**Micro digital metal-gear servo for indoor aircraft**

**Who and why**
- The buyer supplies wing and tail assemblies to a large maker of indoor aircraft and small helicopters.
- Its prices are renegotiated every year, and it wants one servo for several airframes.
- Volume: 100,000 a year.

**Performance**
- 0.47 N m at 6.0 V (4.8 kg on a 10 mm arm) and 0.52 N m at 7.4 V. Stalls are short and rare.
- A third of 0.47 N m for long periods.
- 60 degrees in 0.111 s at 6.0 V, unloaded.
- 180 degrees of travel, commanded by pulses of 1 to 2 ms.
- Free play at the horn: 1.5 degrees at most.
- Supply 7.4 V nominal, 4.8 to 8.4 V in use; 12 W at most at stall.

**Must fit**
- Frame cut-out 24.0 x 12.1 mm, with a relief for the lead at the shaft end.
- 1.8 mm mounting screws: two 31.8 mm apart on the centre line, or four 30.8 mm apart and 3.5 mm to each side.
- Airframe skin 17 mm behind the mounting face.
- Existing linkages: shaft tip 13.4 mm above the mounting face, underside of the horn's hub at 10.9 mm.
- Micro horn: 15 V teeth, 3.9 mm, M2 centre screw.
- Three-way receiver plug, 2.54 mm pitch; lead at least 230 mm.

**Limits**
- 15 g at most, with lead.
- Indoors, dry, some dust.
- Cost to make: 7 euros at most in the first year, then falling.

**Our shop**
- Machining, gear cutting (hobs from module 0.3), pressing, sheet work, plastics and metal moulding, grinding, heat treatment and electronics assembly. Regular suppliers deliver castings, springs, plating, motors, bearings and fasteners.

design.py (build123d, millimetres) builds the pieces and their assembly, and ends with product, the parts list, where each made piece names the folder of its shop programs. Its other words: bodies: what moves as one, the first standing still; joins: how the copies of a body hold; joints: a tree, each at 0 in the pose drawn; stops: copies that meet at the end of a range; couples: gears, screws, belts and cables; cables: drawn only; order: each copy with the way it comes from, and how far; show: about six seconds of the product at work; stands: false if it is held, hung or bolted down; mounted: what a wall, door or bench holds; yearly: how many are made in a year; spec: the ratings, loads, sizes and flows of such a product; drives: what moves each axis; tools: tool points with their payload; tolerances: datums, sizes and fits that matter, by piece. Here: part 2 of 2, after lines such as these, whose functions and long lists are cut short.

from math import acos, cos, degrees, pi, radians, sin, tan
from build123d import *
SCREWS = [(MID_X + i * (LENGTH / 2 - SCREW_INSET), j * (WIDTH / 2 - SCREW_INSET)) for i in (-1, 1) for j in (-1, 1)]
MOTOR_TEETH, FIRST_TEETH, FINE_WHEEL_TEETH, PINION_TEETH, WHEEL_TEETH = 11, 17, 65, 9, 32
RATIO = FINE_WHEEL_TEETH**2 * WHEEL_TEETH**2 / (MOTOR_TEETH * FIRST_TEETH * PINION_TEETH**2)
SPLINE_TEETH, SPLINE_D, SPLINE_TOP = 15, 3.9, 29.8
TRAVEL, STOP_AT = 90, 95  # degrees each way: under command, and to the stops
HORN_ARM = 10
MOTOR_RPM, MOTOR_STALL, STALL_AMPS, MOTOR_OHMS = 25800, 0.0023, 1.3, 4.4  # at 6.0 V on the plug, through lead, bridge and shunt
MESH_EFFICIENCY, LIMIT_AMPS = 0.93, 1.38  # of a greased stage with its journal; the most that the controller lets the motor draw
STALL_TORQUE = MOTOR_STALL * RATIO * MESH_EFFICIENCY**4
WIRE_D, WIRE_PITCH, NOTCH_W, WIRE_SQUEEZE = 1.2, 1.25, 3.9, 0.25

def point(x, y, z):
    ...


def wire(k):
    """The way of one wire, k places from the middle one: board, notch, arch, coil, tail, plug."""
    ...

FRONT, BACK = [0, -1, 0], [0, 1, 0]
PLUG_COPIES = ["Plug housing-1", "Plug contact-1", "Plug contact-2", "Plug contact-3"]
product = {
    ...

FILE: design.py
    "couples": [
        {"follows": "third gear", "drive": "output", "ratio": -WHEEL_TEETH / PINION_TEETH, "between": ["Third pinion-1", "Output wheel-1"]},
        {"follows": "second gear", "drive": "third gear", "ratio": -WHEEL_TEETH / PINION_TEETH, "between": ["Second pinion-1", "Third wheel-1"]},
        {"follows": "first gear", "drive": "second gear", "ratio": -FINE_WHEEL_TEETH / FIRST_TEETH, "between": ["First pinion-1", "Second pinion-1"]},
        {"follows": "rotor", "drive": "first gear", "ratio": -FINE_WHEEL_TEETH / MOTOR_TEETH, "between": ["Motor pinion-1", "First pinion-1"]},
    ],
    # Rated is the stall torque at 6.0 V, and peak that at the current limit, from 6.4 V up; it bears a third of that for long
    "drives": [{"joint": "output", "by": ["Motor stator-1", "Motor rotor-1"], "brake": False,
                "rated": round(STALL_TORQUE, 2), "peak": round(STALL_TORQUE * LIMIT_AMPS / STALL_AMPS, 2), "speed": round(6 * MOTOR_RPM / RATIO, -1)}],
    "tools": [{"on": "Output shaft-1", "at": point(0, HORN_ARM, SPLINE_TOP), "payload_kg": 4.8}],
    # VBAT: 4.8 to 8.4 V from the receiver over the red and brown wires (28 AWG, 0.1 ohm) to J1; 5 mA idle, 0.3 A running, pulses of 1.9 A at the most.
    # +3V3: from regulator U2, 10 mA, for controller U1 and the potentiometer.
    # Motor: bridge Q1 to Q4 (30 V, 5 A), through two tabs soldered into the board, with capacitor C5 across them against the brushes' sparks.
    # U1 switches the high sides through Q5 and Q6, with dead time, and brakes on the low sides.
    # Torque limit: the motor's current returns through the 33 milliohm shunt R8. U1 reads it there, cuts the duty to a mean of 1.38 A, and times out a stall.
    # Potentiometer: its wiper goes to the converter of U1, through three legs soldered into the board.
    # Command: a pulse of 1 to 2 ms over the yellow wire and R1 to U1, whose pull-up holds an open line high. There is no brake or stop button: pulling the plug cuts the drive.
    "cables": [{"d": WIRE_D, "finish": colour, "through": wire(k)} for k, colour in ((-1, "#d9b92e plastic"), (0, "#c8443c plastic"), (1, "#54464e plastic"))],
    "order": [
        {"put": ["Middle case-1"]},
        {"put": ["Gear pin-1"], "from": FRONT, "travel": 6},
        {"group": "motor", "steps": [{"put": ["Motor stator-1", "Motor rotor-1"]}, {"put": ["Motor pinion-1"], "from": FRONT, "travel": 4}]},
        {"put": ["@motor"], "from": BACK, "travel": 18},
        # Teeth, gear pin and sensor shaft get a synthetic grease with PTFE, NLGI 1, as the gears go on
        {"put": ["First pinion-1"], "from": FRONT, "travel": 11},
        {"put": ["Second pinion-1"], "from": FRONT, "travel": 10},
        {"group": "third gear", "steps": [{"put": ["Third pinion-1"]}, {"put": ["Third wheel-1"], "from": BACK, "travel": 3}]},
        {"put": ["@third gear"], "from": FRONT, "travel": 9},
        {"group": "output gear", "steps": [
            {"put": ["Output shaft-1"]},
            {"put": ["Output wheel-1"], "from": BACK, "travel": 5},
            {"put": ["Sensor shaft-1"], "from": BACK, "travel": 7}]},
        {"put": ["@output gear"], "from": FRONT, "travel": 15},
        # A sleeve on its outer ring presses the bearing home against the cover's shoulder; it then slides over the greased journal
        {"group": "cover", "steps": [{"put": ["Top cover-1"]}, {"put": ["Bearing inner ring-1", "Bearing outer ring-1"], "from": BACK, "travel": 13}]},
        {"put": ["@cover"], "from": FRONT, "travel": 17},
        # The potentiometer, set to mid-track, goes onto the flat in plain view, and the shaft centres it while its glue cures
        {"put": ["Potentiometer body-1", "Potentiometer rotor-1"], "from": BACK, "travel": 14},
        {"put": ["Control board-1"], "from": BACK, "travel": 4},
        {"put": ["Bottom cover-1"], "from": BACK, "travel": 4},
        {"put": [f"Case screw-{n}" for n in range(1, len(SCREWS) + 1)], "from": BACK, "travel": 20},
        {"put": ["Label-1"], "from": [1, 0, 0], "travel": 4},
        {"put": PLUG_COPIES, "from": BACK, "travel": 10},
    ],
    "show": [
        {"move": {"output": TRAVEL}, "seconds": 1.2},
        {"move": {"output": -TRAVEL}, "seconds": 2.0},
        {"move": {"output": 30}, "seconds": 1.2},
        {"move": {"output": -30}, "seconds": 0.8},
        {"move": {"output": 0}, "seconds": 0.8},
    ],
    "stands": False,
    "mounted": ["Top cover-1"],
    "spec": {"grams": 13.2, "volts": 7.4, "watts": 12, "mates": [["Output shaft-1", "M2"]], "loads": [{"joint": "output", "newton_metres": 0.52}]},
}
